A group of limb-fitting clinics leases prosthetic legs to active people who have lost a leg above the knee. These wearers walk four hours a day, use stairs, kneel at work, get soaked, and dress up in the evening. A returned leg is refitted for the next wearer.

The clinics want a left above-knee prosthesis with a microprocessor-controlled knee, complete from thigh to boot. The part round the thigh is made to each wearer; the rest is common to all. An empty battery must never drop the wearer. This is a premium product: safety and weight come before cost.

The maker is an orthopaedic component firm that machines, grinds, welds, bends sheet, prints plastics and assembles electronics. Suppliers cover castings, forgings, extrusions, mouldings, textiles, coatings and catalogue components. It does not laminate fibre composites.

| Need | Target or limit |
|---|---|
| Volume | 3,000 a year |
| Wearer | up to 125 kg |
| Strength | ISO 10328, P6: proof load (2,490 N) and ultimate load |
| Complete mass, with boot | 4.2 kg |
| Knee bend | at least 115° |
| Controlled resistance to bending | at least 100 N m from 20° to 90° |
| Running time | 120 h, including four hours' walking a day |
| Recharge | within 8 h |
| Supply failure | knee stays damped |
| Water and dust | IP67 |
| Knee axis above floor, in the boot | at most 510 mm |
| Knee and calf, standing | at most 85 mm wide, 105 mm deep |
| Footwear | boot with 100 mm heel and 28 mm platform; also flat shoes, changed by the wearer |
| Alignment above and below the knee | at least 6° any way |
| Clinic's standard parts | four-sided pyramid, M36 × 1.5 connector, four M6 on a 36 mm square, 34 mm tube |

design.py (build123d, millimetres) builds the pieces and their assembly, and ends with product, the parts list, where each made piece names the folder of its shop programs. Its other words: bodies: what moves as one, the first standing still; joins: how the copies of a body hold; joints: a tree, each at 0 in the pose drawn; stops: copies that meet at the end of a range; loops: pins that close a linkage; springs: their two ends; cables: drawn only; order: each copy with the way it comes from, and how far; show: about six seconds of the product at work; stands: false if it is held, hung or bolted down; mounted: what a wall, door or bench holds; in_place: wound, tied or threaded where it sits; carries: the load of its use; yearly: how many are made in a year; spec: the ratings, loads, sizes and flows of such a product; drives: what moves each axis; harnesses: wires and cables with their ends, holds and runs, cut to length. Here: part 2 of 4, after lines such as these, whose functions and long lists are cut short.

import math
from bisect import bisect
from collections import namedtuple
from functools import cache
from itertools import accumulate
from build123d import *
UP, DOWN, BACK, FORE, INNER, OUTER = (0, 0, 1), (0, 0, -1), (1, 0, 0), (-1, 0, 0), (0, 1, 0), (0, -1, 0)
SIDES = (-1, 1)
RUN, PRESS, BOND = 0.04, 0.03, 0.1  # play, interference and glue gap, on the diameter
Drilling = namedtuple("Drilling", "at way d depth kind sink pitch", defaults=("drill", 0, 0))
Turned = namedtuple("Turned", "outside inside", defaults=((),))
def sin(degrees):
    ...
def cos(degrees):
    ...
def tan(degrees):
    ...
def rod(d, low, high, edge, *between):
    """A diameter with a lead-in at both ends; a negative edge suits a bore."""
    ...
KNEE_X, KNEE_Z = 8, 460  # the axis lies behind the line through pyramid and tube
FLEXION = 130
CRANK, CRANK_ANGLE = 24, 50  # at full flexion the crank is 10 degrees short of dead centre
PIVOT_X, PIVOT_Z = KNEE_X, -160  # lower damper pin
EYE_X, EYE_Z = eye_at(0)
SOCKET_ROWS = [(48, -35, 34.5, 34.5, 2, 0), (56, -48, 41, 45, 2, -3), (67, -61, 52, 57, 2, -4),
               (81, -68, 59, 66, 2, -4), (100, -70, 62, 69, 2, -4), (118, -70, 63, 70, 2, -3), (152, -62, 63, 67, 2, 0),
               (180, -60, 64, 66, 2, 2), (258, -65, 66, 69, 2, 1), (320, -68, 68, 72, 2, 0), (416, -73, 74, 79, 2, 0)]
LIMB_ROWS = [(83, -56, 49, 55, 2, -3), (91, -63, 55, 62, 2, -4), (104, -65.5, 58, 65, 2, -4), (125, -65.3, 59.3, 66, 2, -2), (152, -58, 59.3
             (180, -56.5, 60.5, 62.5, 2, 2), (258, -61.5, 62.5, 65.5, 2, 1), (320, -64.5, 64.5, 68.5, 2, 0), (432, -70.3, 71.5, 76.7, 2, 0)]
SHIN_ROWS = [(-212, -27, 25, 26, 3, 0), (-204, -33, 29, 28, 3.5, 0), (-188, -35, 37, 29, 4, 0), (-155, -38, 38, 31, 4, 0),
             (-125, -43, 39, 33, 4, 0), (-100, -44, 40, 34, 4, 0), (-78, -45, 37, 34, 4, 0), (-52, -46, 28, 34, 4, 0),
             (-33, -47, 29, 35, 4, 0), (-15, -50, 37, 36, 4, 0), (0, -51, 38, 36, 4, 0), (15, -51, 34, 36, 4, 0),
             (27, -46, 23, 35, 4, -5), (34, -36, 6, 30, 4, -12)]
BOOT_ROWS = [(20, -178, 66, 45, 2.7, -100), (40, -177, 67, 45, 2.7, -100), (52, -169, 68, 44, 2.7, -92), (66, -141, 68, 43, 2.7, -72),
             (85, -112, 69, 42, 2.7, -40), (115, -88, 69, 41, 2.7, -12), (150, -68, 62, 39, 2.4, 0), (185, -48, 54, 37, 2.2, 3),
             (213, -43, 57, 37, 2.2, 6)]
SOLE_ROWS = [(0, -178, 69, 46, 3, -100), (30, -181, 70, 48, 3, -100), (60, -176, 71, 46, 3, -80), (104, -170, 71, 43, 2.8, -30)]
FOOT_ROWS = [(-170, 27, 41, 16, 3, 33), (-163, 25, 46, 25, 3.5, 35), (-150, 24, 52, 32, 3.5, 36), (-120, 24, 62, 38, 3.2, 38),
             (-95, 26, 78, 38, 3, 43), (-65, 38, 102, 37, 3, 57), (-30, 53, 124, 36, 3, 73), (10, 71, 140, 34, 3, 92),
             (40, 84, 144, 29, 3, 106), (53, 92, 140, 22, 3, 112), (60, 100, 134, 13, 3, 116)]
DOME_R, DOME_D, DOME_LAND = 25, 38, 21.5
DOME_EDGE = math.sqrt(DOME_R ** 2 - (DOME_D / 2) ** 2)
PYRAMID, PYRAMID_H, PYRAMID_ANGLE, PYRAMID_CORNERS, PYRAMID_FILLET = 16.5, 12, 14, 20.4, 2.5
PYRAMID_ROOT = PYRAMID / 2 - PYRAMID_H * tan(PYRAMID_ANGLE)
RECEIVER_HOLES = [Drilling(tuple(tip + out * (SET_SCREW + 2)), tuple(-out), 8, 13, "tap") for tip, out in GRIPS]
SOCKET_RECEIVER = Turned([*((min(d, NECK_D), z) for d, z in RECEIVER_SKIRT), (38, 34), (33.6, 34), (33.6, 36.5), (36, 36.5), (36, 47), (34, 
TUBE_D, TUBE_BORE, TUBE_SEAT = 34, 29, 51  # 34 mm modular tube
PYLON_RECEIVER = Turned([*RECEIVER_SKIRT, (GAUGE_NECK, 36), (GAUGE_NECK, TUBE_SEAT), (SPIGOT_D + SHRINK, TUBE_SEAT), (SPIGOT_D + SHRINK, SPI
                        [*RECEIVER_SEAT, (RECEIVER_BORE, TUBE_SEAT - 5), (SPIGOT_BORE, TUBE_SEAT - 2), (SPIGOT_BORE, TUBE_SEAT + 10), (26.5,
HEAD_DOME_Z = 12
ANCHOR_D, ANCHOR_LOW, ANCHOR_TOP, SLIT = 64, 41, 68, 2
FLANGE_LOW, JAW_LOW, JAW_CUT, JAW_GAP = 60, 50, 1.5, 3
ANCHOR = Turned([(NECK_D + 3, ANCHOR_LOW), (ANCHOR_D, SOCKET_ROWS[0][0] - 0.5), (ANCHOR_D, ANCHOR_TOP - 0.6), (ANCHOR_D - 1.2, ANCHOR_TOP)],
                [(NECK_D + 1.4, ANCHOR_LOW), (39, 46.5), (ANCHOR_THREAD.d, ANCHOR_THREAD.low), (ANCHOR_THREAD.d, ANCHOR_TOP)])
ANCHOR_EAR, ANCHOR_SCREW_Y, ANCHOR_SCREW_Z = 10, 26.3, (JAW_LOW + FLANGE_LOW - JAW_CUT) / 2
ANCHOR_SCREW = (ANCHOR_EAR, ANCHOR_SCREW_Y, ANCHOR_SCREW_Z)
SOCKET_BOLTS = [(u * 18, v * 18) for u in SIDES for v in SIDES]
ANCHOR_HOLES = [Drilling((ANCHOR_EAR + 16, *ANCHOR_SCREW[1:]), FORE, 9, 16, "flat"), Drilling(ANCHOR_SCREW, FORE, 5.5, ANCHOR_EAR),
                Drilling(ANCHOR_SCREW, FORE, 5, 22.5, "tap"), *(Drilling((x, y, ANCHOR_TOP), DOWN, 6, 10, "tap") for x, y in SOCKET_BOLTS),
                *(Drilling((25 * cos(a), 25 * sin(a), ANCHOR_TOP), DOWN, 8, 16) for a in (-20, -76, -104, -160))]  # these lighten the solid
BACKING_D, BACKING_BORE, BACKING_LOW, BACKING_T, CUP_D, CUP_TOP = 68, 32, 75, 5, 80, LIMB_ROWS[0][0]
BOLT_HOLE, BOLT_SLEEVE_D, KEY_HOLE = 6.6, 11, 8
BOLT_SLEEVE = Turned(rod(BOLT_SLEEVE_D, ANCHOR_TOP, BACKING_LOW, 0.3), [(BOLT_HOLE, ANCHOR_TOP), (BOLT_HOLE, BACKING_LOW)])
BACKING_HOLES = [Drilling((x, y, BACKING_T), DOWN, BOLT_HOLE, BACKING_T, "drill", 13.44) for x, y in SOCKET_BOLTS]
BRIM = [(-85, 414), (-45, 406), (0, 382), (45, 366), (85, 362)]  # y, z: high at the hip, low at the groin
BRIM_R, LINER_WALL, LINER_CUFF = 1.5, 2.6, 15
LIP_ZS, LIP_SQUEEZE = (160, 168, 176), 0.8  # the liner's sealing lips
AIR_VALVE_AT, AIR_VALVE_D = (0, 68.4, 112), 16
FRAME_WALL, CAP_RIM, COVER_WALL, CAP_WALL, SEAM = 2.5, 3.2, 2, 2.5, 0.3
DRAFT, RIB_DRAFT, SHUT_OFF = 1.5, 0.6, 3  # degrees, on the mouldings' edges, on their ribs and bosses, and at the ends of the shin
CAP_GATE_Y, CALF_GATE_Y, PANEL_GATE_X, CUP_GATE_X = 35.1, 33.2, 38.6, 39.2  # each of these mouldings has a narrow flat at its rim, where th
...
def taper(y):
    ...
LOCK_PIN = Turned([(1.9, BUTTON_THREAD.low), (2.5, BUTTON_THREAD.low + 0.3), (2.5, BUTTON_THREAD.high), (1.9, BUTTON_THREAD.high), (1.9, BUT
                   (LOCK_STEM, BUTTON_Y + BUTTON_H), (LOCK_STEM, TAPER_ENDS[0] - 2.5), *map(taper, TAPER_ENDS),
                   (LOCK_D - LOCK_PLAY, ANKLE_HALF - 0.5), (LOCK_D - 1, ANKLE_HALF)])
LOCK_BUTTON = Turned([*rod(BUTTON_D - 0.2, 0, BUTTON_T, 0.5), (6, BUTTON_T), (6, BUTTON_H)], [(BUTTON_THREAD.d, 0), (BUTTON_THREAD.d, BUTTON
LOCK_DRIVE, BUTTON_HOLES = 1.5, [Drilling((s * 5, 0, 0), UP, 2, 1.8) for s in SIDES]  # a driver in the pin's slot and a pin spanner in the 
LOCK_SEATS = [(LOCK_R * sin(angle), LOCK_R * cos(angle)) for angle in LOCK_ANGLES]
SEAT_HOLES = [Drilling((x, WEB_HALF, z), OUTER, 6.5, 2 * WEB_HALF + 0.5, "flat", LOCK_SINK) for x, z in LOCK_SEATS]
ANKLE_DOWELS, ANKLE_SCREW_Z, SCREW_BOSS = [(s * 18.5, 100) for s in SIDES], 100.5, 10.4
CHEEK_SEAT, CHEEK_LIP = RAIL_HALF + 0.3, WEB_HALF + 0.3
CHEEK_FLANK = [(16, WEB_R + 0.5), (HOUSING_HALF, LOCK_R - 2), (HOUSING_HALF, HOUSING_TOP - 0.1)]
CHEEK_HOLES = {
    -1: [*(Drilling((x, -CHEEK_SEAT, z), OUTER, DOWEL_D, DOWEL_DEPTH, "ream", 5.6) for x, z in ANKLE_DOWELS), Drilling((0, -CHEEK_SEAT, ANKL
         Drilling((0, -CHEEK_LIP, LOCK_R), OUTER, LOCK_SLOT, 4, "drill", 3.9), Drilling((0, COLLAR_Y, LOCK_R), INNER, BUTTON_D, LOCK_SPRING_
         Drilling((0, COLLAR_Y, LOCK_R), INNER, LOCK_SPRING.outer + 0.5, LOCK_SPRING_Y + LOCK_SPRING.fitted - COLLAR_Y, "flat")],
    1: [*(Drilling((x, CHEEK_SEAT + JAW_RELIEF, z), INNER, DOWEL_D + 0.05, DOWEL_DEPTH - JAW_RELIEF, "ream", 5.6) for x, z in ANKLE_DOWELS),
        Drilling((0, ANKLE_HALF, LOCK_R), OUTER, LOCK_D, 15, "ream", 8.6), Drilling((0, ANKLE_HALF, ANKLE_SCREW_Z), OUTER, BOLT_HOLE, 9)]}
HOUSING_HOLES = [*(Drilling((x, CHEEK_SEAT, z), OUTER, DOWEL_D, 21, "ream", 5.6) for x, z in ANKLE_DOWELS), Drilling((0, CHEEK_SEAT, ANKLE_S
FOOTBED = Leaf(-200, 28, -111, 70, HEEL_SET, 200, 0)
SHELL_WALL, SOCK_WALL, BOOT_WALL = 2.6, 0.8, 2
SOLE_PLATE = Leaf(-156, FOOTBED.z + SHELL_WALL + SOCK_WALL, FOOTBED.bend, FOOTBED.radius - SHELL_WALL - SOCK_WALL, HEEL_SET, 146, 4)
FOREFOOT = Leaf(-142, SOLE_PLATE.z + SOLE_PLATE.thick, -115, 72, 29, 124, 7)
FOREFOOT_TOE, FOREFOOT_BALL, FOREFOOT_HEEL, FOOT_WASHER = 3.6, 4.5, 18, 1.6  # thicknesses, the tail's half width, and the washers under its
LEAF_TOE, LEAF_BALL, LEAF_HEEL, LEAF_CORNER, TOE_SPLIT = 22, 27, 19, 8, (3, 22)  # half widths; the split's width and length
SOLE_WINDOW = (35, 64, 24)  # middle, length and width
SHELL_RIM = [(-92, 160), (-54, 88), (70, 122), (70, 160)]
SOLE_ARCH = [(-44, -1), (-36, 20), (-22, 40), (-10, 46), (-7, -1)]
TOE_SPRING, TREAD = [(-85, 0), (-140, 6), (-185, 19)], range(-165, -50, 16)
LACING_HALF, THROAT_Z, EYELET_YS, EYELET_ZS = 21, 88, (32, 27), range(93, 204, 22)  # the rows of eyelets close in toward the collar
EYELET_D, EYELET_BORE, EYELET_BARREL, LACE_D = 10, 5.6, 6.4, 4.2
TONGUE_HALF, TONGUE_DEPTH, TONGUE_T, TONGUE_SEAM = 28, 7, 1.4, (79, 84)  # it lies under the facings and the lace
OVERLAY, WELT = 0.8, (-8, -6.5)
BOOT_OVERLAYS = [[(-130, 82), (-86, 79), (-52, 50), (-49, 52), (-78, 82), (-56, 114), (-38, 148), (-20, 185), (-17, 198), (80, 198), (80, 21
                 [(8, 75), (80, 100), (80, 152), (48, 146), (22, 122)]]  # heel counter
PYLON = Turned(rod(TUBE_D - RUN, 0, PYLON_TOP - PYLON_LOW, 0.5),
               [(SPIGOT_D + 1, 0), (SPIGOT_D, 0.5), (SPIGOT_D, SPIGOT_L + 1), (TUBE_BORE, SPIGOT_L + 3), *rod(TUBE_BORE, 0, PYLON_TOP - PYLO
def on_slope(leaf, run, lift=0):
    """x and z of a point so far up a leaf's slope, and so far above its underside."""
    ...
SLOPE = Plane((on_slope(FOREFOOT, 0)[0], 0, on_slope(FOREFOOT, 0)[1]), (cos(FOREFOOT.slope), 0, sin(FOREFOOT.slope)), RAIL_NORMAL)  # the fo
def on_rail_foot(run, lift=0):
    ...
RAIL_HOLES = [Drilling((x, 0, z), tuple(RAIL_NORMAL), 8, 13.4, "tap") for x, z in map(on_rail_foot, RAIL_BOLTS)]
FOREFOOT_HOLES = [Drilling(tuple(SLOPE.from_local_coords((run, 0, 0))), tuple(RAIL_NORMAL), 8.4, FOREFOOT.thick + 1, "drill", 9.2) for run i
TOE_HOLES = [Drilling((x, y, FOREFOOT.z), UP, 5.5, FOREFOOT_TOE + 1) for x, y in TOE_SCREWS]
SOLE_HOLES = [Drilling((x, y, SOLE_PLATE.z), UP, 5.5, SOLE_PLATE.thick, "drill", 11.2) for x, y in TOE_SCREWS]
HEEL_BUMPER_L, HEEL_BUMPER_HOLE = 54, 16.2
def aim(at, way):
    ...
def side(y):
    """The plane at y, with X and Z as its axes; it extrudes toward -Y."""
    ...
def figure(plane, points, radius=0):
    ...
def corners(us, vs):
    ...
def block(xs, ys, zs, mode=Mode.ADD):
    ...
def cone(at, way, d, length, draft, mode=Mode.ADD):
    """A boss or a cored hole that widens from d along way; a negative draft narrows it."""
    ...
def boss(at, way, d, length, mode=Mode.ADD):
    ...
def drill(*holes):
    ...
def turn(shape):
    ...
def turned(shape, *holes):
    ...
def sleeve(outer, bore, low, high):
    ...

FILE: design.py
def ring_at(z, front, back, half, n, mid):
    """A level section, widest at x = mid. n: 2 gives an ellipse, 4 a rounded square."""
    halves = []
    for reach in (back - mid, front - mid):
        fine = [Vector(mid + reach * round(sin(k / 2), 12) ** (2 / n), half * math.copysign(abs(cos(k / 2)) ** (2 / n), 180 - k), z) for k in range(361)]
        run = [0, *accumulate((b - a).length for a, b in zip(fine, fine[1:]))]
        spots = [(bisect(run, s := run[-1] * k / 14) - 1, s) for k in range(14)]
        halves.append([fine[i] + (fine[i + 1] - fine[i]) * ((s - run[i]) / (run[i + 1] - run[i])) for i, s in spots] + [fine[-1]])
    points = halves[0][7:] + halves[1][-2::-1] + halves[0][1:7]
    return Wire([Edge.make_spline(points, periodic=True, parameters=list(range(len(points) + 1)))])


def even(rows, count):
    """Rows at even steps, on curves that pass through the given ones and never overshoot them."""
    steps = [math.hypot(b[0] - a[0], max(abs(v - u) for u, v in zip(a[1:4], b[1:4]))) for a, b in zip(rows, rows[1:])]
    rates = [[(v - u) / h for u, v in zip(a, b)] for a, b, h in zip(rows, rows[1:], steps)]
    slopes = [rates[0], *([2 * p * q / (p + q) if p * q > 0 else 0 for p, q in zip(a, b)] for a, b in zip(rates, rates[1:])), rates[-1]]
    out = []
    for i in range(count):
        s, k = i * sum(steps) / (count - 1), 0
        while k < len(steps) - 1 and s > steps[k]:
            s, k = s - steps[k], k + 1
        t, h = s / steps[k], steps[k]
        out.append([(1 + 2 * t) * (1 - t) ** 2 * a + t * (1 - t) ** 2 * h * p + t * t * (3 - 2 * t) * b + t * t * (t - 1) * h * q
                    for a, b, p, q in zip(rows[k], rows[k + 1], slopes[k], slopes[k + 1])])
    return out


def skin(rows, wall=0, ends=(0, 0), count=24):
    """A smooth solid through rows, a wall's thickness inside them; ends move its first and last row."""
    inset = []
    for k, row in enumerate(rows):
        a, b = rows[max(k - 1, 0)], rows[min(k + 1, len(rows) - 1)]
        sizes = (row[i] + way * wall * math.hypot(1, (b[i] - a[i]) / (b[0] - a[0])) for i, way in ((1, 1), (2, -1), (3, -1)))
        inset.append((row[0] + {0: ends[0], len(rows) - 1: ends[1]}.get(k, 0), *sizes, *row[4:]))
    return Solid.make_loft([ring_at(*row) for row in even(inset, count)])


@cache
def shin(wall=0):
    return skin(SHIN_ROWS, wall, (wall, -wall), 36)


@cache
def shin_room():
    """The frame's hollow: it widens toward the open back, so that the die's core draws out."""
    return skin([(z, front, 70, half, n + 1.5, 28) for z, front, _, half, n, _ in SHIN_ROWS[:-1]], FRAME_WALL, (-1, 0))


def on_wall(x, z, s=1):
    """The point inside one of the frame's side walls at x and z, and its normal."""
    return max(shin_room().find_intersection_points(Axis((x, 0, z), INNER)), key=lambda hit: s * hit[0].Y)


def pyramid(z, base):
    """The four-sided pyramid on its dome, centred at height z, on a disc that starts at base."""
    land = math.sqrt(DOME_R ** 2 - DOME_LAND ** 2)
    turn(Turned([(DOME_D, base), (DOME_D, z + DOME_EDGE), (2 * land, z + DOME_LAND, DOME_R)]))
    half = [(PYRAMID_CORNERS / 2, -1), (PYRAMID_CORNERS / 2, 0), (PYRAMID_ROOT, 0), (PYRAMID / 2, PYRAMID_H)]
    with BuildSketch(mode=Mode.PRIVATE) as flank:
        Polygon(*half, *((-x, h) for x, h in half[::-1]), align=None)
        fillet(flank.vertices().sort_by_distance((0, 0))[:2], PYRAMID_FILLET)
    with BuildPart(mode=Mode.PRIVATE) as post:
        for plane, mode in ((Plane.XZ, Mode.ADD), (Plane.YZ, Mode.INTERSECT)):
            extrude(Pos(0, 0, z + DOME_LAND) * (plane * flank.sketch), PYRAMID_CORNERS, both=True, mode=mode)
        boss((0, 0, z), UP, PYRAMID_CORNERS, 40, Mode.INTERSECT)
    add(post.part)


# ================================================================ thigh
def trim_brim(higher=0):
    with BuildSketch(Plane.YZ) as above:
        with BuildLine():
            line = Spline(*[(y, z + higher) for y, z in BRIM])
            Polyline(line @ 1, (BRIM[-1][0], 440), (BRIM[0][0], 440), line @ 0)
        make_face()
    extrude(above.sketch, 100, both=True, mode=Mode.SUBTRACT)


def make_socket():
    with BuildPart() as socket:
        add(skin(SOCKET_ROWS, count=34))
        add(skin(LIMB_ROWS, count=30), mode=Mode.SUBTRACT)
        trim_brim()
        fillet(socket.faces().sort_by(Axis.Z)[-1].edges(), BRIM_R)
        boss((0, 0, ANCHOR_TOP), DOWN, ANCHOR_D + 1, 20, Mode.SUBTRACT)
        boss((0, 0, BACKING_LOW), UP, BACKING_D + 0.6, 20, Mode.SUBTRACT)
        boss((0, 0, BACKING_LOW + BACKING_T), UP, CUP_D + 0.4, 20, Mode.SUBTRACT)
        boss((0, 0, ANCHOR_TOP), UP, BACKING_BORE, 20, Mode.SUBTRACT)
        for x, y in SOCKET_BOLTS:
            boss((x, y, ANCHOR_TOP), UP, BOLT_SLEEVE_D + 2 * BOND, 20, Mode.SUBTRACT)
        with BuildSketch(Plane.YZ.offset(ANCHOR_EAR)):  # way to the anchor's clamp screw
            SlotCenterPoint((ANCHOR_SCREW_Y, ANCHOR_LOW), ANCHOR_SCREW[1:], 9.2)
        extrude(amount=40, mode=Mode.SUBTRACT)
        boss(AIR_VALVE_AT, OUTER, AIR_VALVE_D + BOND, 12, Mode.SUBTRACT)
        boss(AIR_VALVE_AT, INNER, 25, 10, Mode.SUBTRACT)
    return socket.part


def make_liner():
    with BuildPart() as liner:
        add(skin(LIMB_ROWS, count=30))
        for z in LIP_ZS:
            below, above = LIMB_ROWS[4:6]
            _, front, back, half, n, mid = (a + (b - a) * (z - below[0]) / (above[0] - below[0]) for a, b in zip(below, above))
            add(Solid.make_loft([ring_at(z + dz, front - out, back + out, half + out, n, mid) for dz, out in ((-4, -1), (0, LIP_SQUEEZE), (2, -1))], ruled=True))
        trim_brim(LINER_CUFF)
        add(skin(LIMB_ROWS, LINER_WALL, (LINER_WALL, 0), 30), mode=Mode.SUBTRACT)
    return liner.part


def make_distal_cup():
    """Its rim is bonded all round in the socket, so that no air comes in past the bolts. A key reaches them through four plugged holes."""
    with BuildPart() as cup:
        turn(Turned([(CUP_D, BACKING_LOW + BACKING_T), (CUP_D, CUP_TOP)]))
        drill(*(Drilling((x, y, CUP_TOP), DOWN, KEY_HOLE, BACKING_T) for x, y in SOCKET_BOLTS))
        split(bisect_by=Plane.YZ.offset(CUP_GATE_X), keep=Keep.BOTTOM)
    return cup.part


def make_bolt_sleeve():
    return turned(BOLT_SLEEVE)


def backing_sketch():
    with BuildSketch() as plate:
        Circle(BACKING_D / 2)
        Circle(BACKING_BORE / 2, mode=Mode.SUBTRACT)
    return plate.sketch


def make_backing_plate():
    with BuildPart() as plate:
        extrude(backing_sketch(), BACKING_T)
        drill(*BACKING_HOLES)
    return plate.part


def make_anchor():
    with BuildPart() as anchor:
        turn(ANCHOR)
        drill(*ANCHOR_HOLES)
        for top in (JAW_LOW, FLANGE_LOW):
            block((-ANCHOR_D, ANCHOR_D), (0, ANCHOR_D), (top - JAW_CUT, top), Mode.SUBTRACT)
        with BuildSketch(Plane.XZ), Locations((0, ANCHOR_SCREW_Z)):
            SlotCenterToCenter(FLANGE_LOW - JAW_CUT - JAW_LOW - 0.4, JAW_GAP, rotation=90)
        extrude(amount=-ANCHOR_D, mode=Mode.SUBTRACT)
    return anchor.part


def make_socket_receiver():
    return turned(SOCKET_RECEIVER, *RECEIVER_HOLES)


# ================================================================ knee
def head_flank():
    """Hub, crank, neck and nose from the side."""
    edge = CRANK_ANGLE - 90 + math.degrees(math.asin((HUB_R - LUG_R) / CRANK))
    with BuildSketch(Plane.XZ) as flank:
        Polygon((NOSE_X, (KNEE_X - NOSE_X) * tan(OVERRUN)), (KNEE_X, 0), (KNEE_X + HUB_R * cos(edge), HUB_R * sin(edge)),
                (EYE_X + LUG_R * cos(edge), EYE_Z + LUG_R * sin(edge)), (EYE_X, HEAD_TOP), (NECK_X, HEAD_TOP),
                (NECK_X, HEAD_TOP - 4), (NOSE_X, NOSE_T), align=None)
        for x, z, r in ((KNEE_X, 0, HUB_R), (EYE_X, EYE_Z, LUG_R)):
            with Locations((x, z)):
                Circle(r)
        with Locations((EYE_X, HEAD_TOP)):
            Rectangle(2 * LUG_R, LUG_R, align=(Align.CENTER, Align.MIN), mode=Mode.SUBTRACT)
        fillet(flank.vertices().sort_by_distance((KNEE_X - HUB_R, 0))[0], 1)
    return flank.sketch


def fork_room():
    plan = [(FORK_X, -FORK_HALF), (45, -FORK_HALF), (45, FORK_HALF), (FORK_X, FORK_HALF)]
    return extrude(figure(Plane.XY.offset(HEAD_TOP), plan, FORK_R), 60, DOWN, mode=Mode.PRIVATE)


def head_casting():
    with BuildPart() as head:
        extrude(head_flank(), NOSE_HALF, both=True)
        for s in SIDES:
            block((NOSE_X, 40), (s * LUG_HALF, s * NOSE_HALF), (NOSE_T, HEAD_TOP), Mode.SUBTRACT)
            block((KNEE_X, 40), (s * LUG_HALF, s * NOSE_HALF), (-HUB_R, NOSE_T), Mode.SUBTRACT)
        boss((KNEE_X, HEAD_HALF, 0), OUTER, 2 * HUB_R, 2 * HEAD_HALF)
        add(fork_room(), mode=Mode.SUBTRACT)
        boss((-3.5, LUG_HALF, 15), OUTER, 12, 2 * LUG_HALF, Mode.SUBTRACT)
        pyramid(HEAD_DOME_Z, HEAD_TOP)
    return head.part


def make_knee_head():
    with BuildPart() as head:
        add(head_casting())
        drill(*HEAD_HOLES, HEAD_LOCK)
    return head.part


def shield(x, grow=0):
    with BuildSketch(Plane.YZ.offset(x)) as sketch:
        add(figure(Plane.XY, SHIELD, 20))
        with Locations((0, 20)):
            Rectangle(80, 40)
        if grow:
            offset(amount=grow)
    return sketch.sketch


def battery_well(wall=0):
    with BuildSketch(Plane.YZ.offset(WELL_X + wall)) as well:
        with Locations((0, WELL_Z)):
            RectangleRounded(BATTERY[1] + 1 + 2 * wall, BATTERY[2] + 1 + 2 * wall, 1.2 + wall)
    return well.sketch


def frame_outside():
    with BuildPart() as outside:
        add(shin())
        with BuildSketch(Plane.XZ):
            with BuildLine():
                Polyline((KNEE_X, CHEEK_R), (WEB_BACK, CHEEK_R), (WEB_BACK, WEB_TOP), (-60, WEB_TOP), (-60, FRAME_EDGE[0][1]), *FRAME_EDGE)
                CenterArc((KNEE_X, 0), CHEEK_R, 0, 90)
            make_face()
        extrude(amount=50, both=True, mode=Mode.INTERSECT)
        extrude(shield(WEB_FRONT), 40, FORE, mode=Mode.SUBTRACT)
        extrude(battery_well(), 20, FORE, mode=Mode.SUBTRACT)
        for y, z in MAIN_SCREWS:
            boss((WEB_FRONT, y, MAIN_Z + z), FORE, 5.4, WEB_FRONT - MAIN_X)
    return outside.part


def frame_hollow(stock=0):
    """The room for the damper; stock is left on the faces that are machined."""
    with BuildPart() as room:
        add(shin_room())
        extrude(shield(WEB_BACK, CAP_RIM), 40, FORE, mode=Mode.SUBTRACT)
        block((-30, LEDGE_X + stock), (-40, 40), (-CHEEK_R, CAST_STOCK), Mode.SUBTRACT)
        block((-30, LEDGE_X + stock), (-LUG_HALF, LUG_HALF), (LEDGE_LOW, -CHEEK_R), Mode.SUBTRACT)
        extrude(figure(Plane.YZ.offset(WEB_BACK), [(-9, -20), (9, -20), (9, -8), (-9, -8)], 3), -WEB_BACK, BACK)  # the ledge is cored out
        extrude(battery_well(WELL_WALL), 20, FORE, mode=Mode.SUBTRACT)
        for s in SIDES:
            block((-30, CHEEK_X + 2), (s * HAUNCH_Y, s * 40), (LEDGE_LOW, 0), Mode.SUBTRACT)
            block((-30, LEDGE_X), (s * LUG_HALF, s * 40), (LEDGE_LOW, -CHEEK_R), Mode.SUBTRACT)
            block((-30, CHEEK_X + 2), (s * (CHEEK_Y - stock), s * 40), (-CHEEK_R, CHEEK_R + 2), Mode.SUBTRACT)
            block((-30, LEDGE_X), (s * (CHEEK_Y - CAST_STOCK), s * 40), (-CHEEK_R, CHEEK_R + 2), Mode.SUBTRACT)
            block((-50, CHEEK_X + 2), (s * WAIST_Y, s * 40), (WAIST_LOW, LEDGE_LOW), Mode.SUBTRACT)
            block((-50, CALF_X + 2), (s * PAD_Y, s * 40), (PIVOT_Z - 9, PIVOT_Z + 14), Mode.SUBTRACT)
        # The tube clamp: its front half is one with the front and side walls, its rear half is free and slit.
        with BuildSketch(Plane.XY.offset(DECK_Z)) as deck:
            Circle(COLLAR_R)
            with Locations((CLAMP_ROOT_X, 0)):
                Rectangle(50, 80, align=(Align.MAX, Align.CENTER))
            fillet(deck.vertices().filter_by_position(Axis.X, CLAMP_ROOT_X - 1, 0).sort_by(Axis.Y)[1:3], CLAMP_ROOT_R)
        extrude(amount=-40, mode=Mode.SUBTRACT)
    return room.part


def frame_clamp():
    with BuildPart() as clamp:
        boss((0, 0, FRAME_LOW), UP, 2 * COLLAR_R, DECK_Z - FRAME_LOW)
        block((0, CLAMP_X + CLAMP_EAR), (-CLAMP_Y, CLAMP_Y), (CLAMP_ZS[0] - CLAMP_EAR, CLAMP_ZS[1] + CLAMP_EAR))
    return clamp.part


def angle_pocket(y):
    x0, z0, x1, z1 = ANGLE_BOX
    return figure(side(y), [(KNEE_X + x, z) for x, z in ((x0 - 1, z0 - 1), (x1 + 1, z0 - 1), (x1 + 1, z1 + 1), (x0 - 1, z1 + 1))], 3.5)


def bumper_plan(less=0):
    with BuildSketch(Plane.XY.offset(-BUMPER_T)) as plan:
        with Locations((BUMPER_X, 0)):
            RectangleRounded(BUMPER_L - less, BUMPER_W - less, POCKET_R)
    return plan.sketch


def make_frame():
    with BuildPart() as frame:
        add(frame_outside())
        add(frame_hollow(), mode=Mode.SUBTRACT)
        add(frame_clamp())
        boss((0, 0, FRAME_LOW), UP, TUBE_BORE, DECK_Z - FRAME_LOW, Mode.SUBTRACT)
        block((0, 30), (-SLIT / 2, SLIT / 2), (FRAME_LOW, DECK_Z), Mode.SUBTRACT)
        extrude(figure(Plane.XY, [(LAND_X, -LAND_HALF), (KNEE_X, -LAND_HALF), (KNEE_X, LAND_HALF), (LAND_X, LAND_HALF)], POCKET_R), 2, UP, mode=Mode.SUBTRACT)
        extrude(bumper_plan(), BUMPER_T, mode=Mode.SUBTRACT)
        extrude(angle_pocket(ANGLE_Y), 10, INNER, mode=Mode.SUBTRACT)
        drill(*FRAME_HOLES)
    return frame.part


def gasket_edges():
    """Outline and window, each with the radius of its corners."""
    return [([*GASKET_EDGE, *((-y, z) for y, z in GASKET_EDGE[::-1])], 1), (corners((-BAY_HALF, BAY_HALF), (BAY_LOW, BAY_TOP)), 4)]


def moulded(outside, extent, room):
    """A cover is a body, cut to its extent, less the room inside it."""
    with BuildPart() as cover:
        add(outside)
        add(extent, mode=Mode.INTERSECT)
        add(room, mode=Mode.SUBTRACT)
    return cover.part


def cap_body(wall=0):
    top = SHIN_ROWS[-1][0] - wall - SEAM
    with BuildPart() as body:
        add(shin(wall))
        extrude(figure(Plane.XZ, [(WEB_BACK, top), (WEB_BACK - 40, top - 40 * tan(SHUT_OFF)), (WEB_BACK - 40, -110), (WEB_BACK, -110)]), CAP_GATE_Y, both=True, mode=Mode.INTERSECT)
    return body.part


def cap_extent():
    """The shield; its lower edge falls toward the front, for draft."""
    with BuildPart() as extent:
        extrude(Pos(0, 0, 20 * tan(DRAFT)) * shield(CAP_BACK, -SEAM), 40, (-1, 0, -tan(DRAFT)))
        boss((0, 0, WEB_TOP), UP, 2 * SWING_R, 20, Mode.SUBTRACT)
    return extent.part


def cap_bosses(length):
    with BuildPart() as bosses:
        for y, z in CAP_SCREWS:
            cone((WEB_FRONT, y, z), FORE, CAP_BOSS, length, RIB_DRAFT)
            cone((WEB_FRONT, y, z), FORE, INSERT_HOLE, length, -RIB_DRAFT, Mode.SUBTRACT)
    return bosses.part


def cap_room():
    with BuildPart() as room:
        add(cap_body(CAP_WALL))
        for z in ((BAY_LOW + GASKET_EDGE[0][1]) / 2, (BAY_TOP + GASKET_EDGE[-1][1]) / 2):
            extrude(figure(Plane.YZ.offset(CAP_BACK), corners((-40, 40), (z - BAY_RIB / 2, z + BAY_RIB / 2))), -30, taper=-RIB_DRAFT, mode=Mode.SUBTRACT)
        for y, z in CAP_SCREWS:  # a rib ties each boss to the side wall
            tie = sorted((y + math.copysign(CAP_BOSS / 2 - 1, y), math.copysign(40, y)))
            extrude(figure(Plane.YZ.offset(CAP_BACK), corners(tie, (z - BAY_RIB / 2, z + BAY_RIB / 2))), -30, taper=-RIB_DRAFT, mode=Mode.SUBTRACT)
        add(cap_bosses(30), mode=Mode.SUBTRACT)
    return room.part


def make_knee_cap():
    with BuildPart() as cap:
        add(moulded(cap_body(), cap_extent(), cap_room()))
        add(cap_bosses(WEB_FRONT - CAP_BACK))
    return cap.part


def make_cap_gasket():
    with BuildPart() as gasket:
        for (points, radius), mode in zip(gasket_edges(), (Mode.ADD, Mode.SUBTRACT)):
            extrude(figure(Plane.XY, points, radius), GASKET_T, UP, mode=mode)
    return gasket.part


def dock(x, grow=0):
    with BuildSketch(Plane.YZ.offset(x)) as seat:
        with Locations(COIL_AT[1:]):
            SlotOverall(DOCK_L + 2 * grow, DOCK_W + 2 * grow, rotation=90)
    return seat.sketch


def calf_body(wall=0):
    """The calf, open below, with the charger's seat and a pocket for each panel's lug."""
    with BuildPart() as body:
        add(skin(SHIN_ROWS, wall, count=36))
        extrude(figure(Plane.XZ, [(0, FRAME_LOW + SEAM), (60, FRAME_LOW + SEAM + 60 * tan(SHUT_OFF)), (60, -55), (0, -55)]), CALF_GATE_Y, both=True, mode=Mode.INTERSECT)
        extrude(dock(DOCK_X - wall, wall), 10, taper=-10, mode=Mode.SUBTRACT)
        for y, z in CALF_SCREWS:
            ys, half = sorted((y - math.copysign(LUG_EDGE + SEAM + wall, y), 2 * y)), PANEL_LUG_H / 2 + 1 + wall
            extrude(figure(Plane.YZ.offset(CALF_X + CALF_BOSS - wall), corners(ys, (z - half, z + half)), 1 + wall), 25, taper=-DRAFT, mode=Mode.SUBTRACT)
    return body.part


def calf_extent():
    with BuildPart() as extent:
        extrude(figure(Plane.XZ, [*FRAME_EDGE, (60, 0), (60, FRAME_EDGE[0][1])]), 38, both=True)
        with BuildSketch(Plane.YZ) as scoop:
            Polygon(*CALF_SCOOP, (40, 10), (-40, 10), align=None)
            fillet(scoop.vertices().sort_by(Axis.Y)[0], 18)
        extrude(scoop.sketch, 70, (1, 0, tan(DRAFT)), mode=Mode.SUBTRACT)
    return extent.part


def calf_room():
    with BuildPart() as room:
        add(calf_body(COVER_WALL))
        for spot in DOCK_MAGNETS:
            boss(spot, FORE, DOCK_MAGNET_D + 3, DOCK_MAGNET_T, Mode.SUBTRACT)
            boss(spot, FORE, DOCK_MAGNET_D + 2 * BOND, DOCK_MAGNET_T)
        for y, z in CALF_SCREWS:
            boss((CALF_X + CALF_BOSS, y, z), FORE, COVER_HOLE, CALF_BOSS)
    return room.part


def make_calf_cover():
    return moulded(calf_body(), calf_extent(), calf_room())


def panel_body():
    low, high, lean = FRAME_LOW - COVER_WALL + SEAM, SHIN_ROWS[-1][0] + COVER_WALL - SEAM, 30 * tan(SHUT_OFF)
    with BuildPart() as body:
        add(shin(-COVER_WALL))
        extrude(figure(Plane.YZ.offset(PANEL_GATE_X), [(15, low), (45, low + lean), (45, high - lean), (15, high)]), 100, FORE, mode=Mode.INTERSECT)
    return body.part


def panel_extent():
    with BuildPart() as extent:
        with BuildSketch(side(PANEL_Y)) as edge:
            Polygon(*PANEL_EDGE[::-1], align=None)
            fillet(edge.vertices().filter_by_position(Axis.Y, -100, 40).filter_by_position(Axis.X, -40, 0), 22)
            fillet(edge.vertices().filter_by_position(Axis.Y, -140, -120), 4)
            offset(amount=10 * tan(DRAFT), kind=Kind.INTERSECTION)
        extrude(Pos(0, 10, 0) * edge.sketch, PANEL_Y, taper=DRAFT)
        extrude(figure(Plane.YZ, [*PANEL_RIM, (50, PANEL_RIM[-1][1]), (50, PANEL_RIM[0][1])]), 60, both=True, mode=Mode.INTERSECT)
    return extent.part


def panel_lugs():
    """Drafted tabs, each with a flat seat for its screw."""
    with BuildPart() as lugs:
        for x, y, z in PANEL_LUGS:
            with BuildSketch(side(y - LUG_EDGE)), Locations((x + PANEL_LUG_T / 2, z)):
                Rectangle(PANEL_LUG_T - 2 * LUG_LENGTH * tan(RIB_DRAFT), PANEL_LUG_H)
            extrude(amount=-LUG_LENGTH, taper=-RIB_DRAFT)
            boss((x, y, z), BACK, COVER_SINK - 0.2, PANEL_LUG_T)
        add(shin(-COVER_WALL / 2), mode=Mode.INTERSECT)
    return lugs.part

def panel_holes():
    """For the screws and their heads, from behind."""
    with BuildPart() as holes:
        for x, y, z in PANEL_LUGS:
            boss((x, y, z), BACK, COVER_HOLE, PANEL_LUG_T)
            cone((x + PANEL_LUG_T, y, z), BACK, COVER_SINK, 30, RIB_DRAFT)
    return holes.part


@cache
def make_inner_panel():
    with BuildPart() as panel:
        add(moulded(panel_body(), panel_extent(), shin(-SEAM)))
        add(panel_lugs())
        add(panel_holes(), mode=Mode.SUBTRACT)
    return panel.part


def make_outer_panel():
    return mirror(make_inner_panel(), Plane.XZ)


def make_knee_shaft():
    with BuildPart() as shaft:
        turn(KNEE_SHAFT)
        block((SHAFT_FLAT, SHAFT_D), (-SHAFT_D, SHAFT_D), (LOCK_Y - FLAT_W / 2, LOCK_Y + FLAT_W / 2), Mode.SUBTRACT)
        boss(*PULLER_THREAD[:4], Mode.SUBTRACT)
    return shaft.part


def make_knee_bearing():
    return turned(KNEE_BEARING)


def make_shaft_cap():
    return turned(SHAFT_CAP)


def make_magnet_keeper():
    return turned(MAGNET_KEEPER)


def make_extension_bumper():
    with BuildPart() as bumper:
        extrude(bumper_plan(0.6), 2 * BUMPER_T, taper=2)
        extrude(head_flank(), NOSE_HALF, both=True, mode=Mode.SUBTRACT)
    return bumper.part


def make_flexion_stop():
    with BuildPart() as stop:
        with BuildSketch(Plane.YZ.offset(LEDGE_X)), Locations((0, STOP_Z)):
            Rectangle(2 * LUG_HALF, STOP_H)
        extrude(amount=STOP_X - LEDGE_X, taper=RIB_DRAFT)
        extrude(head_flank().rotate(Axis((KNEE_X, 0, 0), INNER), FLEXION), LUG_HALF, both=True, mode=Mode.SUBTRACT)  # the lugs land in a cradle of four ribs: 80 N m are 29 MPa
        with BuildSketch(Plane.YZ.offset(LEDGE_X + STOP_FLOOR)), Locations((0, STOP_Z)):
            Rectangle(2 * FORK_HALF, 2 * STOP_H)
            with GridLocations(LUG_HALF + FORK_HALF, 0, 2, 1):
                Rectangle(STOP_CORE, 2 * STOP_H)
        extrude(amount=STOP_X - LEDGE_X, taper=-RIB_DRAFT, mode=Mode.SUBTRACT)
        for hole in STOP_HOLES:
            cone((LEDGE_X, *hole.at[1:]), BACK, hole.d, STOP_FLOOR, RIB_DRAFT, Mode.SUBTRACT)
    return stop.part


def make_upper_pin():
    return turned(UPPER_PIN)


def make_lower_pin():
    return turned(LOWER_PIN)


def make_pin_bush():
    return turned(PIN_BUSH)


def make_eye_bush():
    return turned(EYE_BUSH)


# ================================================================ damper
def lobe(s):
    """The rib along the barrel that holds a check valve and its gallery."""
    return [(0, 0), (BARREL_R * cos(60), s * BARREL_R * sin(60)), (2 * BARREL_R - BODY_HALF * tan(60), s * BODY_HALF), (FACE_X, s * BODY_HALF)]


def make_cylinder():
    gallery = [*lobe(1), (FACE_X, (BARREL_R - FACE_X * cos(190)) / sin(190)), (BARREL_R * cos(190), BARREL_R * sin(190))]
    with BuildPart() as cylinder:
        for outline, top in ((gallery, CYLINDER_TOP), (lobe(1) + lobe(-1)[:0:-1], FACE_TOP)):
            with BuildSketch(Plane.XY.offset(BASE_LOW)) as barrel:
                Circle(BARREL_R)
                Polygon(*outline, align=None)
                fillet([v for v in barrel.vertices() if abs(v.Y) > BARREL_R], 1)
            extrude(amount=top - BASE_LOW)
        extrude(figure(Plane.XY.offset(BASE_LOW), [(FACE_X, -BODY_HALF), (8, -BODY_HALF), (BARREL_R + 0.5, -4), (BARREL_R + 0.5, 4), (8, BODY_HALF),
                                                   (FACE_X, BODY_HALF)], 1), BASE_TOP - BASE_LOW, UP)
        drill(*CYLINDER_HOLES)
    return cylinder.part


def make_valve_block():
    y = VALVE_YS[0]
    with BuildPart() as valves:
        with BuildSketch(Plane.XY.offset(BASE_LOW)) as plan:
            Polygon((FACE_X, -BODY_HALF), (FACE_X, BODY_HALF), (BLOCK_FRONT, BODY_HALF), (BLOCK_FRONT, y + RIB_HALF), (RIB_X, y + RIB_HALF / 2),
                    (RIB_X, y - RIB_HALF / 2), (BLOCK_FRONT, y - RIB_HALF), (BLOCK_FRONT, -BODY_HALF), align=None)
            fillet(plan.vertices().group_by(Axis.X)[1].filter_by_position(Axis.Y, -10, 10), 6.2)
            chamfer([v for v in plan.vertices() if v.X < FACE_X and abs(v.Y) == BODY_HALF], 1.2)
        extrude(amount=BLOCK_TOP - BASE_LOW)
        block((RIB_X, BLOCK_FRONT), (-BODY_HALF, BODY_HALF), (RIB_TOP, BLOCK_TOP), Mode.SUBTRACT)
        block((RIB_X, FACE_X), (-BODY_HALF, VALVE_MIDDLE - CASE_L / 2), (BLOCK_STEP, BLOCK_TOP), Mode.SUBTRACT)
        drill(*BLOCK_HOLES, *CASE_SCREWS)
    return valves.part


def make_piston():
    return turned(PISTON, *PISTON_HOLES)


def make_spring_guide():
    return turned(SPRING_GUIDE)


def make_piston_rod():
    return turned(PISTON_ROD)


def make_gland():
    return turned(GLAND, *GLAND_HOLES)


def make_guide_bush():
    return turned(GUIDE_BUSH)


def make_rod_eye():
    with BuildPart() as eye:
        with BuildSketch(Plane.XZ) as flank:
            Circle(EYE_R)
            Rectangle(EYE_NECK, EYE_LENGTH, align=(Align.CENTER, Align.MAX))
            fillet(flank.vertices().filter_by_position(Axis.Y, -EYE_R, -1), 5)
        extrude(amount=EYE_W / 2, both=True)
        drill(*EYE_HOLES)
    return eye.part


def slotted(shape, width, zs, *holes):
    with BuildPart() as piece:
        turn(shape)
        block((-20, 20), (-width / 2, width / 2), zs, Mode.SUBTRACT)
        drill(*holes)
    return piece.part


def make_plug_valve():
    with BuildPart() as plug:
        add(slotted(PLUG_VALVE, TANG_SLOT, (VALVE_TOP - TANG_DEPTH, VALVE_TOP), *VALVE_HOLES))
        block((-5, 5), (0, 5), (VALVE_TOP - VALVE_DOG, VALVE_TOP), Mode.SUBTRACT)  # the higher side of the slot is the dog for the end stops
        with Locations((0, 0, PORT_Z)), PolarLocations(NOTCH_FLOOR + 1, 2, NOTCH_ANGLE):
            Box(2, VALVE_D, NOTCH_W, mode=Mode.SUBTRACT)
    return plug.part


def make_valve_sleeve():
    with BuildPart() as cartridge:
        turn(VALVE_SLEEVE)
        block((-SLEEVE_D, SLEEVE_NOTCH), (-SLEEVE_NOTCH, SLEEVE_D), (BLOCK_TOP - VALVE_DOG, BLOCK_TOP), Mode.SUBTRACT)
        drill(SLEEVE_HOLE)
    return cartridge.part


def make_valve_keeper():
    """It holds both plugs down against the oil. Its lugs end each dog's quarter turn, where the motor's count is zeroed."""
    with BuildPart() as keeper:
        with BuildSketch(Plane.XY.offset(BLOCK_TOP)), Locations((VALVE_X, VALVE_MIDDLE)):
            RectangleRounded(KEEPER_W - 0.4, KEEPER_L - 0.4, 1)
        extrude(amount=KEEPER_T)
        for y in VALVE_YS:
            with BuildSketch(Plane((VALVE_X, y, BLOCK_TOP))):
                Circle(KEEPER_LUG_R)
                with Locations((TANG_SLOT / 2, -TANG_SLOT / 2)):
                    Rectangle(8, 8, align=(Align.MAX, Align.MIN), mode=Mode.INTERSECT)
            extrude(amount=0.2 - VALVE_DOG)
        drill(*KEEPER_HOLES)
    return keeper.part


def make_check_seat():
    low = CHECK_SEAT.outside[0][1]
    return slotted(CHECK_SEAT, DRIVER_SLOT, (low, low + DRIVER_SLOT), SEAT_HOLE)


def check_stop_sketch():
    stem = CHECK_BALL_Z + CHECK_BALL / 2 + CHECK_LIFT - CHECK_TOP
    arm, tang = CHECK_D / 2 - 0.2, CHECK_OUTLET / 2 - 0.15
    half = [(1, stem), (1, -BLADE_ARM), (arm, -BLADE_ARM), (arm, 0), (tang, 0), (tang, BLADE_ARM)]
    return figure(Plane.XY, [*half, *((-x, z) for x, z in half[::-1])])


def make_check_stop():
    with BuildPart() as stop:
        extrude(check_stop_sketch(), BLADE_T, UP)
    return stop.part


def make_compensator_piston():
    with BuildPart() as piston:
        turn(RESERVE_PISTON)
        boss((0, 0, RESERVE_SEAT), UP, SETTING_BOSS, RESERVE_H - RESERVE_SEAT)
        drill(SETTING_THREAD)
    return piston.part


def make_compensator_can():
    return turned(RESERVE_CAN)


def make_compensator_cap():
    with BuildPart() as cap:
        turn(RESERVE_CAP)
        for s in SIDES:
            block((-CAN_D, CAN_D), (s * CAP_FLATS / 2, s * CAN_D), (VENT_Z - CAP_FLATS_H, VENT_Z), Mode.SUBTRACT)
    return cap.part


def make_spring(coil):
    return sleeve(coil.outer, coil.outer - 2 * coil.wire, 0, coil.fitted)


def case_taper(wall):
    """The case's outside, or its inside, from the valve block up to the lid."""
    for z, less in ((BLOCK_TOP, wall + CASE_FLARE), (CASE_TOP, wall)):
        with BuildSketch(Plane((VALVE_X + SERVO_X, VALVE_MIDDLE, z))) as plan:
            RectangleRounded(CASE_W - 2 * less, CASE_L - 2 * less, 2.5 - less)
        yield plan.sketch


def case_outside():
    with BuildPart() as outside:
        loft(list(case_taper(0)))
        half = CASE_L / 2 - CASE_FLARE
        extrude(figure(Plane.XY.offset(BLOCK_TOP), corners((BLOCK_FRONT - APRON_T, BLOCK_FRONT), (VALVE_MIDDLE - half, VALVE_MIDDLE + half))), APRON_LOW - BLOCK_TOP, taper=RIB_DRAFT)
    return outside.part


def case_room():
    """The motors stand on the keeper; soft adhesive on the side walls lets each find its pilot."""
    with BuildPart() as room:
        loft(list(case_taper(CASE_WALL)))
        block((VALVE_X - CASE_W, VALVE_X - KEEPER_W / 2), (VALVE_MIDDLE - CASE_L, VALVE_MIDDLE + CASE_L), (BLOCK_TOP, BLOCK_TOP + CASE_WALL), Mode.SUBTRACT)
        with BuildSketch(Plane((VALVE_X, VALVE_MIDDLE, SERVO_Z))), Locations(*[(x, s * (SERVO_L / 2 + 0.5)) for x in CASE_RIBS for s in SIDES]):
            Rectangle(1, 3)
        extrude(amount=BLOCK_TOP - SERVO_Z, taper=-RIB_DRAFT, mode=Mode.SUBTRACT)
    return room.part


def case_holes():
    with BuildPart() as holes:
        for screw in CASE_SCREWS:
            boss(screw.at, FORE, 2.4, APRON_T + 2)
    return holes.part


def make_servo_case():
    """A closed box with the lid and the valve block, on which it is bedded in sealant."""
    with BuildPart() as case:
        add(case_outside())
        add([case_room(), case_holes()], mode=Mode.SUBTRACT)
    return case.part


def make_servo_lid():
    with BuildPart() as lid:
        with BuildSketch():
            RectangleRounded(CASE_W, CASE_L, 2.5)
        extrude(amount=LID_T)
        with BuildSketch():
            RectangleRounded(SERVO_W + 2 * CASE_FLARE, SERVO_L + 2 * CASE_FLARE, 0.8)
        extrude(amount=-0.6)
        boss((SERVO_SOCKET_X - SERVO_X, 0, -1), UP, 5.3, 4, Mode.SUBTRACT)
    return lid.part


# ================================================================ boards
def bare_board(centre, width, height, screws=(), pins=()):
    with BuildPart() as board:
        with BuildSketch():
            with Locations(centre):
                RectangleRounded(width, height, 1.5)
            for spot, d in (*((spot, 2.2) for spot in screws), *((spot, PIN_HOLE) for spot in pins)):
                with Locations(spot):
                    Circle(d / 2, mode=Mode.SUBTRACT)
        extrude(amount=BOARD_T)
    return board.part


def make_main_board():
    return bare_board((0, 0), MAIN_W, MAIN_H, MAIN_SCREWS, [(VIBRATOR_AT[0] + x, VIBRATOR_AT[1] + y) for x, y in VIBRATOR_LEADS])


def make_servo_board():
    pins = [*((s * MOTOR_PIN, y) for s in SIDES for y in VALVE_YS), *((STORE_X, VALVE_MIDDLE + s * STORE_PIN) for s in SIDES),
            *((SERVO_SOCKET_X + x, VALVE_MIDDLE + y) for x, y in SERVO_PINS)]
    return bare_board((SERVO_X, VALVE_MIDDLE), SERVO_W, SERVO_L, pins=pins)


def make_angle_board():
    x0, z0, x1, z1 = ANGLE_BOX
    return bare_board(((x0 + x1) / 2, (z0 + z1) / 2), x1 - x0, z1 - z0, ANGLE_SCREWS, [(ANGLE_WIRES[0] + x, ANGLE_WIRES[1] + z) for x, z in ANGLE_PINS])


# ================================================================ pylon, ankle and foot
def make_pylon():
    return turned(PYLON)


def make_pylon_receiver():
    return turned(PYLON_RECEIVER, *RECEIVER_HOLES)


def housing_casting():
    with BuildPart() as housing:
        block((-HOUSING_HALF, HOUSING_HALF), (-CHEEK_SEAT, CHEEK_SEAT), (LOCK_R, HOUSING_TOP))
        boss((0, 20, 0), OUTER, 2 * RAIL_R, 40, Mode.SUBTRACT)
        pyramid(ANKLE_DOME_Z, HOUSING_TOP)
    return housing.part


def make_ankle_housing():
    with BuildPart() as housing:
        add(housing_casting())
        drill(*HOUSING_HOLES)
    return housing.part


def ankle_cheek(s):
    face = CHEEK_SEAT + JAW_RELIEF * (s > 0)
    with BuildPart() as cheek:
        cone((0, s * CHEEK_LIP, 0), (0, s, 0), 2 * flank_r(CHEEK_LIP), face - CHEEK_LIP, DOVETAIL)
        block((-30, 30), (s * ANKLE_HALF, s * face), (0, JAW_HEEL))
        block((-30, 30), (s * ANKLE_HALF, s * CHEEK_SEAT), (JAW_HEEL, HOUSING_TOP))
        extrude(figure(Plane.XZ, [*CHEEK_FLANK, *((-x, z) for x, z in CHEEK_FLANK[::-1])], 2), 30, both=True, mode=Mode.INTERSECT)
        if s < 0:  # the collar guards the button, on the side away from the other foot, and takes the clamp screw
            with BuildSketch(side(-ANKLE_HALF)):
                for z, d in ((LOCK_R, COLLAR_D), (ANKLE_SCREW_Z, SCREW_BOSS)):
                    with Locations((0, z)):
                        Circle(d / 2)
                lean = math.degrees(math.asin((COLLAR_D - SCREW_BOSS) / 2 / (ANKLE_SCREW_Z - LOCK_R)))
                half = [(d / 2 * cos(lean), z + d / 2 * sin(lean)) for z, d in ((LOCK_R, COLLAR_D), (ANKLE_SCREW_Z, SCREW_BOSS))]
                Polygon(*half, *((-x, z) for x, z in half[::-1]), align=None)
            extrude(amount=-ANKLE_HALF - COLLAR_Y)
        drill(*CHEEK_HOLES[s])
    return cheek.part


def make_outer_cheek():
    return ankle_cheek(-1)


def make_inner_cheek():
    return ankle_cheek(1)


def make_ankle_rail():
    def polar(r, angle):
        return r * sin(angle), r * cos(angle)

    (front, rear), (run, lift) = RAIL_ENDS, RAIL_POCKET
    seat = turned(Turned([taper(-WEB_HALF), taper(WEB_HALF)]))
    with BuildPart() as rail:
        with BuildSketch(Plane.XZ):
            with BuildLine():
                ThreePointArc(polar(RAIL_R, front), (0, RAIL_R), polar(RAIL_R, rear))
                Polyline(polar(RAIL_R, rear), polar(LOCK_R, rear), on_rail_foot(RAIL_FOOT[1]), on_rail_foot(RAIL_FOOT[0]))
                TangentArc(on_rail_foot(RAIL_FOOT[0]), on_rail_foot(*RAIL_NOSE), tangent=(-cos(FOREFOOT.slope), -sin(FOREFOOT.slope)))
                Line(on_rail_foot(*RAIL_NOSE), polar(RAIL_R, front))
            make_face()
            SlotArc(Edge.make_three_point_arc(LOCK_SEATS[0], LOCK_SEATS[2], LOCK_SEATS[-1]), LOCK_SLOT, mode=Mode.SUBTRACT)  # the pin's stem passes from seat to seat
        extrude(amount=RAIL_HALF, both=True)
        for s in SIDES:
            with BuildSketch(side(s * WEB_HALF)):
                Circle(FLANGE_R)
                Circle(WEB_R, mode=Mode.SUBTRACT)
                add(figure(Plane.XY, [on_rail_foot(run + u, lift + v) for u, v in ((-40, 0), (0, 0), (0, 40), (-40, 40))], 6.5))
            extrude(amount=-s * RAIL_HALF, mode=Mode.SUBTRACT)
            revolve(figure(Plane.XY, [(FLANGE_R, s * WEB_HALF), (flank_r(RAIL_HALF), s * RAIL_HALF), (FLANGE_R - 1, s * RAIL_HALF)]), Axis.Y, mode=Mode.SUBTRACT)
        for x, z in LOCK_SEATS:
            add(aim((x, 0, z), INNER) * seat, mode=Mode.SUBTRACT)
        drill(*SEAT_HOLES, *RAIL_HOLES)
    return rail.part


def make_lock_pin():
    return slotted(LOCK_PIN, LOCK_DRIVE, (ANKLE_HALF - LOCK_DRIVE, ANKLE_HALF))


def make_lock_button():
    return turned(LOCK_BUTTON, *BUTTON_HOLES)


def leaf_flank(leaf, low, high=None):
    """The side view of a leaf between two heights above its underside, or of all that lies above the first."""
    with BuildSketch(Plane.XZ) as flank:
        with BuildLine():
            for lift in (low,) if high is None else (low, high):
                Line((leaf.toe, leaf.z + lift), (leaf.bend, leaf.z + lift))
                RadiusArc((leaf.bend, leaf.z + lift), on_slope(leaf, 0, lift), lift - leaf.radius)
                Line(on_slope(leaf, 0, lift), on_slope(leaf, leaf.run, lift))
            if high is None:
                Polyline((leaf.toe, leaf.z + low), (leaf.toe, 300), (120, 300), on_slope(leaf, leaf.run, low))
            else:
                Line((leaf.toe, leaf.z + low), (leaf.toe, leaf.z + high))
                Line(on_slope(leaf, leaf.run, low), on_slope(leaf, leaf.run, high))
        make_face()
    return flank.sketch


def leaf_end(length, half, split=None):
    """A straight end of a leaf in plan, from the bend along +X."""
    with BuildSketch() as plan:
        Polygon((0, -LEAF_BALL), (length, -half), (length, half), (0, LEAF_BALL), align=None)
        fillet(plan.vertices().group_by(Axis.X)[-1], LEAF_CORNER)
        if split:
            with Locations((length, 0)):
                SlotOverall(2 * split[1], 2 * split[0], mode=Mode.SUBTRACT)
        else:
            with Locations((SOLE_WINDOW[0], 0)):
                SlotOverall(*SOLE_WINDOW[1:], mode=Mode.SUBTRACT)
    return plan.sketch


def forefoot_tail():
    """The forefoot's slope in plan: full width as far as the rail, then narrower."""
    half = [(0, LEAF_BALL), (RAIL_FOOT[0], LEAF_BALL), (RAIL_FOOT[0] + 14, FOREFOOT_HEEL), (FOREFOOT.run, FOREFOOT_HEEL)]
    with BuildSketch() as plan:
        Polygon(*((x, -y) for x, y in half), *half[::-1], align=None)
        fillet(plan.vertices().filter_by_position(Axis.X, 1, FOREFOOT.run), LEAF_CORNER)
    return plan.sketch


def rolled_plate(leaf, tail):
    """A split toe, an arc and a tail, all of one thickness."""
    x, z = on_slope(leaf, 0)
    with BuildPart() as plate:
        with BuildSketch(Plane.YZ.offset(leaf.bend)):
            with Locations((0, leaf.z + leaf.thick / 2)):
                Rectangle(2 * LEAF_BALL, leaf.thick)
        revolve(axis=Axis((leaf.bend, 0, leaf.z + leaf.radius), OUTER), revolution_arc=leaf.slope)
        extrude(Plane((leaf.bend, 0, leaf.z), FORE, UP) * leaf_end(leaf.bend - leaf.toe, LEAF_TOE, TOE_SPLIT), leaf.thick)
        extrude(Pos(x, 0, z) * Rot(0, -leaf.slope, 0) * tail, leaf.thick)
    return plate.part


def forefoot_taper():
    """Where the leaf's plies drop off toward the toe, from the side, so that it is evenly stressed."""
    leaf, root, over = FOREFOOT, RAIL_FOOT[0], FOREFOOT.thick + 1
    with BuildSketch(Plane.XZ) as waste:
        with BuildLine():
            TangentArc((leaf.bend, leaf.z + FOREFOOT_TOE), on_slope(leaf, 0, FOREFOOT_BALL), tangent=(1, 0))
            Polyline(on_slope(leaf, 0, FOREFOOT_BALL), on_slope(leaf, root, leaf.thick), on_slope(leaf, root, over), on_slope(leaf, 0, over), (leaf.bend, leaf.z + over),
                     (leaf.toe - 1, leaf.z + over), (leaf.toe - 1, leaf.z + FOREFOOT_TOE), (leaf.bend, leaf.z + FOREFOOT_TOE))
        make_face()
    return waste.sketch


def make_forefoot_spring():
    with BuildPart() as spring:
        add(rolled_plate(FOREFOOT, forefoot_tail()))
        extrude(forefoot_taper(), 2 * LEAF_BALL, both=True, mode=Mode.SUBTRACT)
        drill(*FOREFOOT_HOLES, *TOE_HOLES)
    return spring.part


def make_sole_plate():
    with BuildPart() as plate:
        add(rolled_plate(SOLE_PLATE, leaf_end(SOLE_PLATE.run, LEAF_HEEL)))
        drill(*SOLE_HOLES)
    return plate.part


def make_heel_bumper():
    with BuildPart() as bumper:
        with BuildSketch():
            with Locations((FOREFOOT.run - HEEL_BUMPER_L / 2, 0)):
                RectangleRounded(HEEL_BUMPER_L, 2 * FOREFOOT_HEEL, LEAF_CORNER)
            with Locations(*[(run, 0) for run in RAIL_BOLTS]):
                Circle(HEEL_BUMPER_HOLE / 2, mode=Mode.SUBTRACT)
        extrude(amount=-20)
        extrude(SLOPE.location.inverse() * leaf_flank(SOLE_PLATE, SOLE_PLATE.thick), LEAF_BALL, both=True, mode=Mode.INTERSECT)
    return bumper.part

@cache
def foot_body(wall):
    with BuildPart() as foot:
        add(Plane((0, 0, 0), UP, BACK) * skin(FOOT_ROWS, wall, (wall, -wall), 28))
        extrude(leaf_flank(FOOTBED, wall), 60, both=True, mode=Mode.INTERSECT)
        if wall:  # a ledge over the toe and one over the heel hold the shell on the leaves
            less = SHELL_WALL + SOCK_WALL - wall
            block((FOOTBED.toe, SOLE_PLATE.toe + 6 - less), (-50, 50), (FOREFOOT.z + less, FOREFOOT.z + 4.4 - less), Mode.SUBTRACT)
            ledge = corners((-5 + less, 30), (less, 4.4 - less))
            extrude(figure(Plane.XZ, [on_slope(SOLE_PLATE, SOLE_PLATE.run + u, SOLE_PLATE.thick + v) for u, v in ledge]), 50, both=True, mode=Mode.SUBTRACT)
    return foot.part


def foot_skin(outer, inner):
    with BuildPart() as shell:
        add(foot_body(outer))
        extrude(figure(Plane.XZ, SHELL_RIM, 12), 60, both=True, mode=Mode.SUBTRACT)
        add(foot_body(inner), mode=Mode.SUBTRACT)
    return shell.part


def make_foot_shell():
    return foot_skin(0, SHELL_WALL)


def make_foot_sock():
    return foot_skin(SHELL_WALL, SHELL_WALL + SOCK_WALL)


# ================================================================ the boot, bought
@cache
def last(wall=0):
    return skin(BOOT_ROWS, wall, (0, wall))


def instep(y, z, wall=-OVERLAY):
    """The point on the boot's front at y and z, and its outward normal."""
    return min(last(wall).find_intersection_points(Axis((0, y, z), FORE)), key=lambda hit: hit[0].X)


@cache
def eyelets():
    """By side, from the toe up."""
    low, high = EYELET_YS
    return {s: [instep(s * (low + (high - low) * k / (len(EYELET_ZS) - 1)), z) for k, z in enumerate(EYELET_ZS)] for s in SIDES}


def make_boot_upper():
    top, back = BOOT_ROWS[-1][0], BOOT_ROWS[-1][2]
    with BuildPart() as upper:
        add(last())
        for outline in BOOT_OVERLAYS:
            with BuildPart():
                add(last(-OVERLAY))
                extrude(figure(Plane.XZ, outline), 60, both=True, mode=Mode.INTERSECT)
        with BuildSketch(Plane.XZ):  # pull loop
            with Locations((back + 3, top - 7)):
                SlotOverall(38, 10, rotation=62)
                SlotOverall(34, 6, rotation=62, mode=Mode.SUBTRACT)
        extrude(amount=6, both=True)
        add(last(BOOT_WALL), mode=Mode.SUBTRACT)
        extrude(leaf_flank(FOOTBED, 0), 60, both=True, mode=Mode.INTERSECT)
        extrude(figure(Plane.YZ, corners((-LACING_HALF, LACING_HALF), (THROAT_Z, 260)), 10), 200, FORE, mode=Mode.SUBTRACT)
        with Locations(*[aim(*spot) for s in SIDES for spot in eyelets()[s]]):
            Cylinder(EYELET_BARREL / 2, 10, mode=Mode.SUBTRACT)
    return upper.part


def make_boot_tongue():
    with BuildPart() as tongue:
        add(last(BOOT_WALL))
        block((-200, 0), (-TONGUE_HALF, TONGUE_HALF), TONGUE_SEAM, Mode.INTERSECT)
        with BuildPart():
            add(last(TONGUE_DEPTH))
            extrude(figure(Plane.YZ, corners((-TONGUE_HALF, TONGUE_HALF), (0, BOOT_ROWS[-1][0] + 2)), 12), 200, FORE, mode=Mode.INTERSECT)
            block((-200, 0), (-50, 50), (0, TONGUE_SEAM[0]), Mode.SUBTRACT)
        add(last(TONGUE_DEPTH + TONGUE_T), mode=Mode.SUBTRACT)
    return tongue.part


def make_boot_sole():
    with BuildPart() as sole:
        add(skin(SOLE_ROWS, count=8))
        extrude(leaf_flank(FOOTBED, 0), 60, both=True, mode=Mode.SUBTRACT)
        with BuildPart(mode=Mode.SUBTRACT):  # the seam under the welt
            extrude(leaf_flank(FOOTBED._replace(run=220), *WELT), 60, both=True)
            add(skin(SOLE_ROWS, 1, count=8), mode=Mode.SUBTRACT)
        with BuildSketch(Plane.XZ) as under:
            Polygon(*SOLE_ARCH[::-1], align=None)
            fillet(under.vertices().filter_by_position(Axis.Y, 10, 42), 25)
            with BuildLine():
                ThreePointArc(*TOE_SPRING)
                Polyline(TOE_SPRING[-1], (TOE_SPRING[-1][0], -5), (TOE_SPRING[0][0], -5), TOE_SPRING[0])
            make_face()
            with Locations(*[(x, TOE_SPRING[-1][1] * (min(x - TOE_SPRING[0][0], 0) / 100) ** 2) for x in (*TREAD, 12, 28, 44)]):
                Rectangle(4, 7)
        extrude(amount=60, both=True, mode=Mode.SUBTRACT)
    return sole.part


def make_eyelet():
    low = -BOOT_WALL - OVERLAY
    return turned(Turned([(EYELET_BARREL, low), (EYELET_BARREL, 0), (EYELET_D, 0), (EYELET_D, 0.5), (EYELET_D - 1.6, 1.2)], [(EYELET_BORE, low), (EYELET_BORE, 0.5), (EYELET_BORE + 1.4, 1.2)]))


# ================================================================ standard parts and bought units
KEY = {2: 1.5, 2.5: 1.5, 3: 2, 4: 2.5, 5: 3, 6: 4, 8: 4}


def screw(d, length, head):
    """A shank below z = 0, the head's outline above it, and a hexagon socket."""
    edge = min(0.12 * d, 0.6)
    with BuildPart() as piece:
        turn(Turned([(d - 2 * edge, -length), (d, edge - length), *head]))
        with BuildSketch(Plane.XY.offset(head[-1][1])):
            RegularPolygon(KEY[d] / 2, 6, major_radius=False)
        extrude(amount=-0.4 * d, mode=Mode.SUBTRACT)
    return piece.part


def cap_screw(d, length):
    head = {2: 3.8, 3: 5.5, 4: 7, 5: 8.5, 6: 10}[d]
    return screw(d, length, [(d, 0), (head, 0), (head, 0.9 * d), (head - 0.16 * d, d)])


def button_screw(d, length):
    head = {2.5: 4.7, 8: 14}[d]
    return screw(d, length, [(d, 0), (head, 0), (head, 0.08 * d), (0.8 * d, 0.55 * d, head / 2)])


def countersunk_screw(d, length):
    return screw(d, length, [(d, -0.62 * d), (2.24 * d, 0)])


def set_screw(d, length):
    return screw(d, length, [(d, 0)])


def make_screw_plug():
    return screw(6, SCREW_PLUG_L, [(6, 0), (10, 0), (10, 2), (9, 2.5)])


def o_ring(bore, cord):
    with BuildPart() as ring:
        Torus((bore + cord) / 2, cord / 2)
    return ring.part


def ball(d):
    with BuildPart() as piece:
        Sphere(d / 2)
    return piece.part


def expander(seat):
    """A sealing plug as set: its ball has spread the sleeve into the wall."""
    return turned(Turned(rod(seat.d + 0.02, 0, seat.depth, 0.2)))
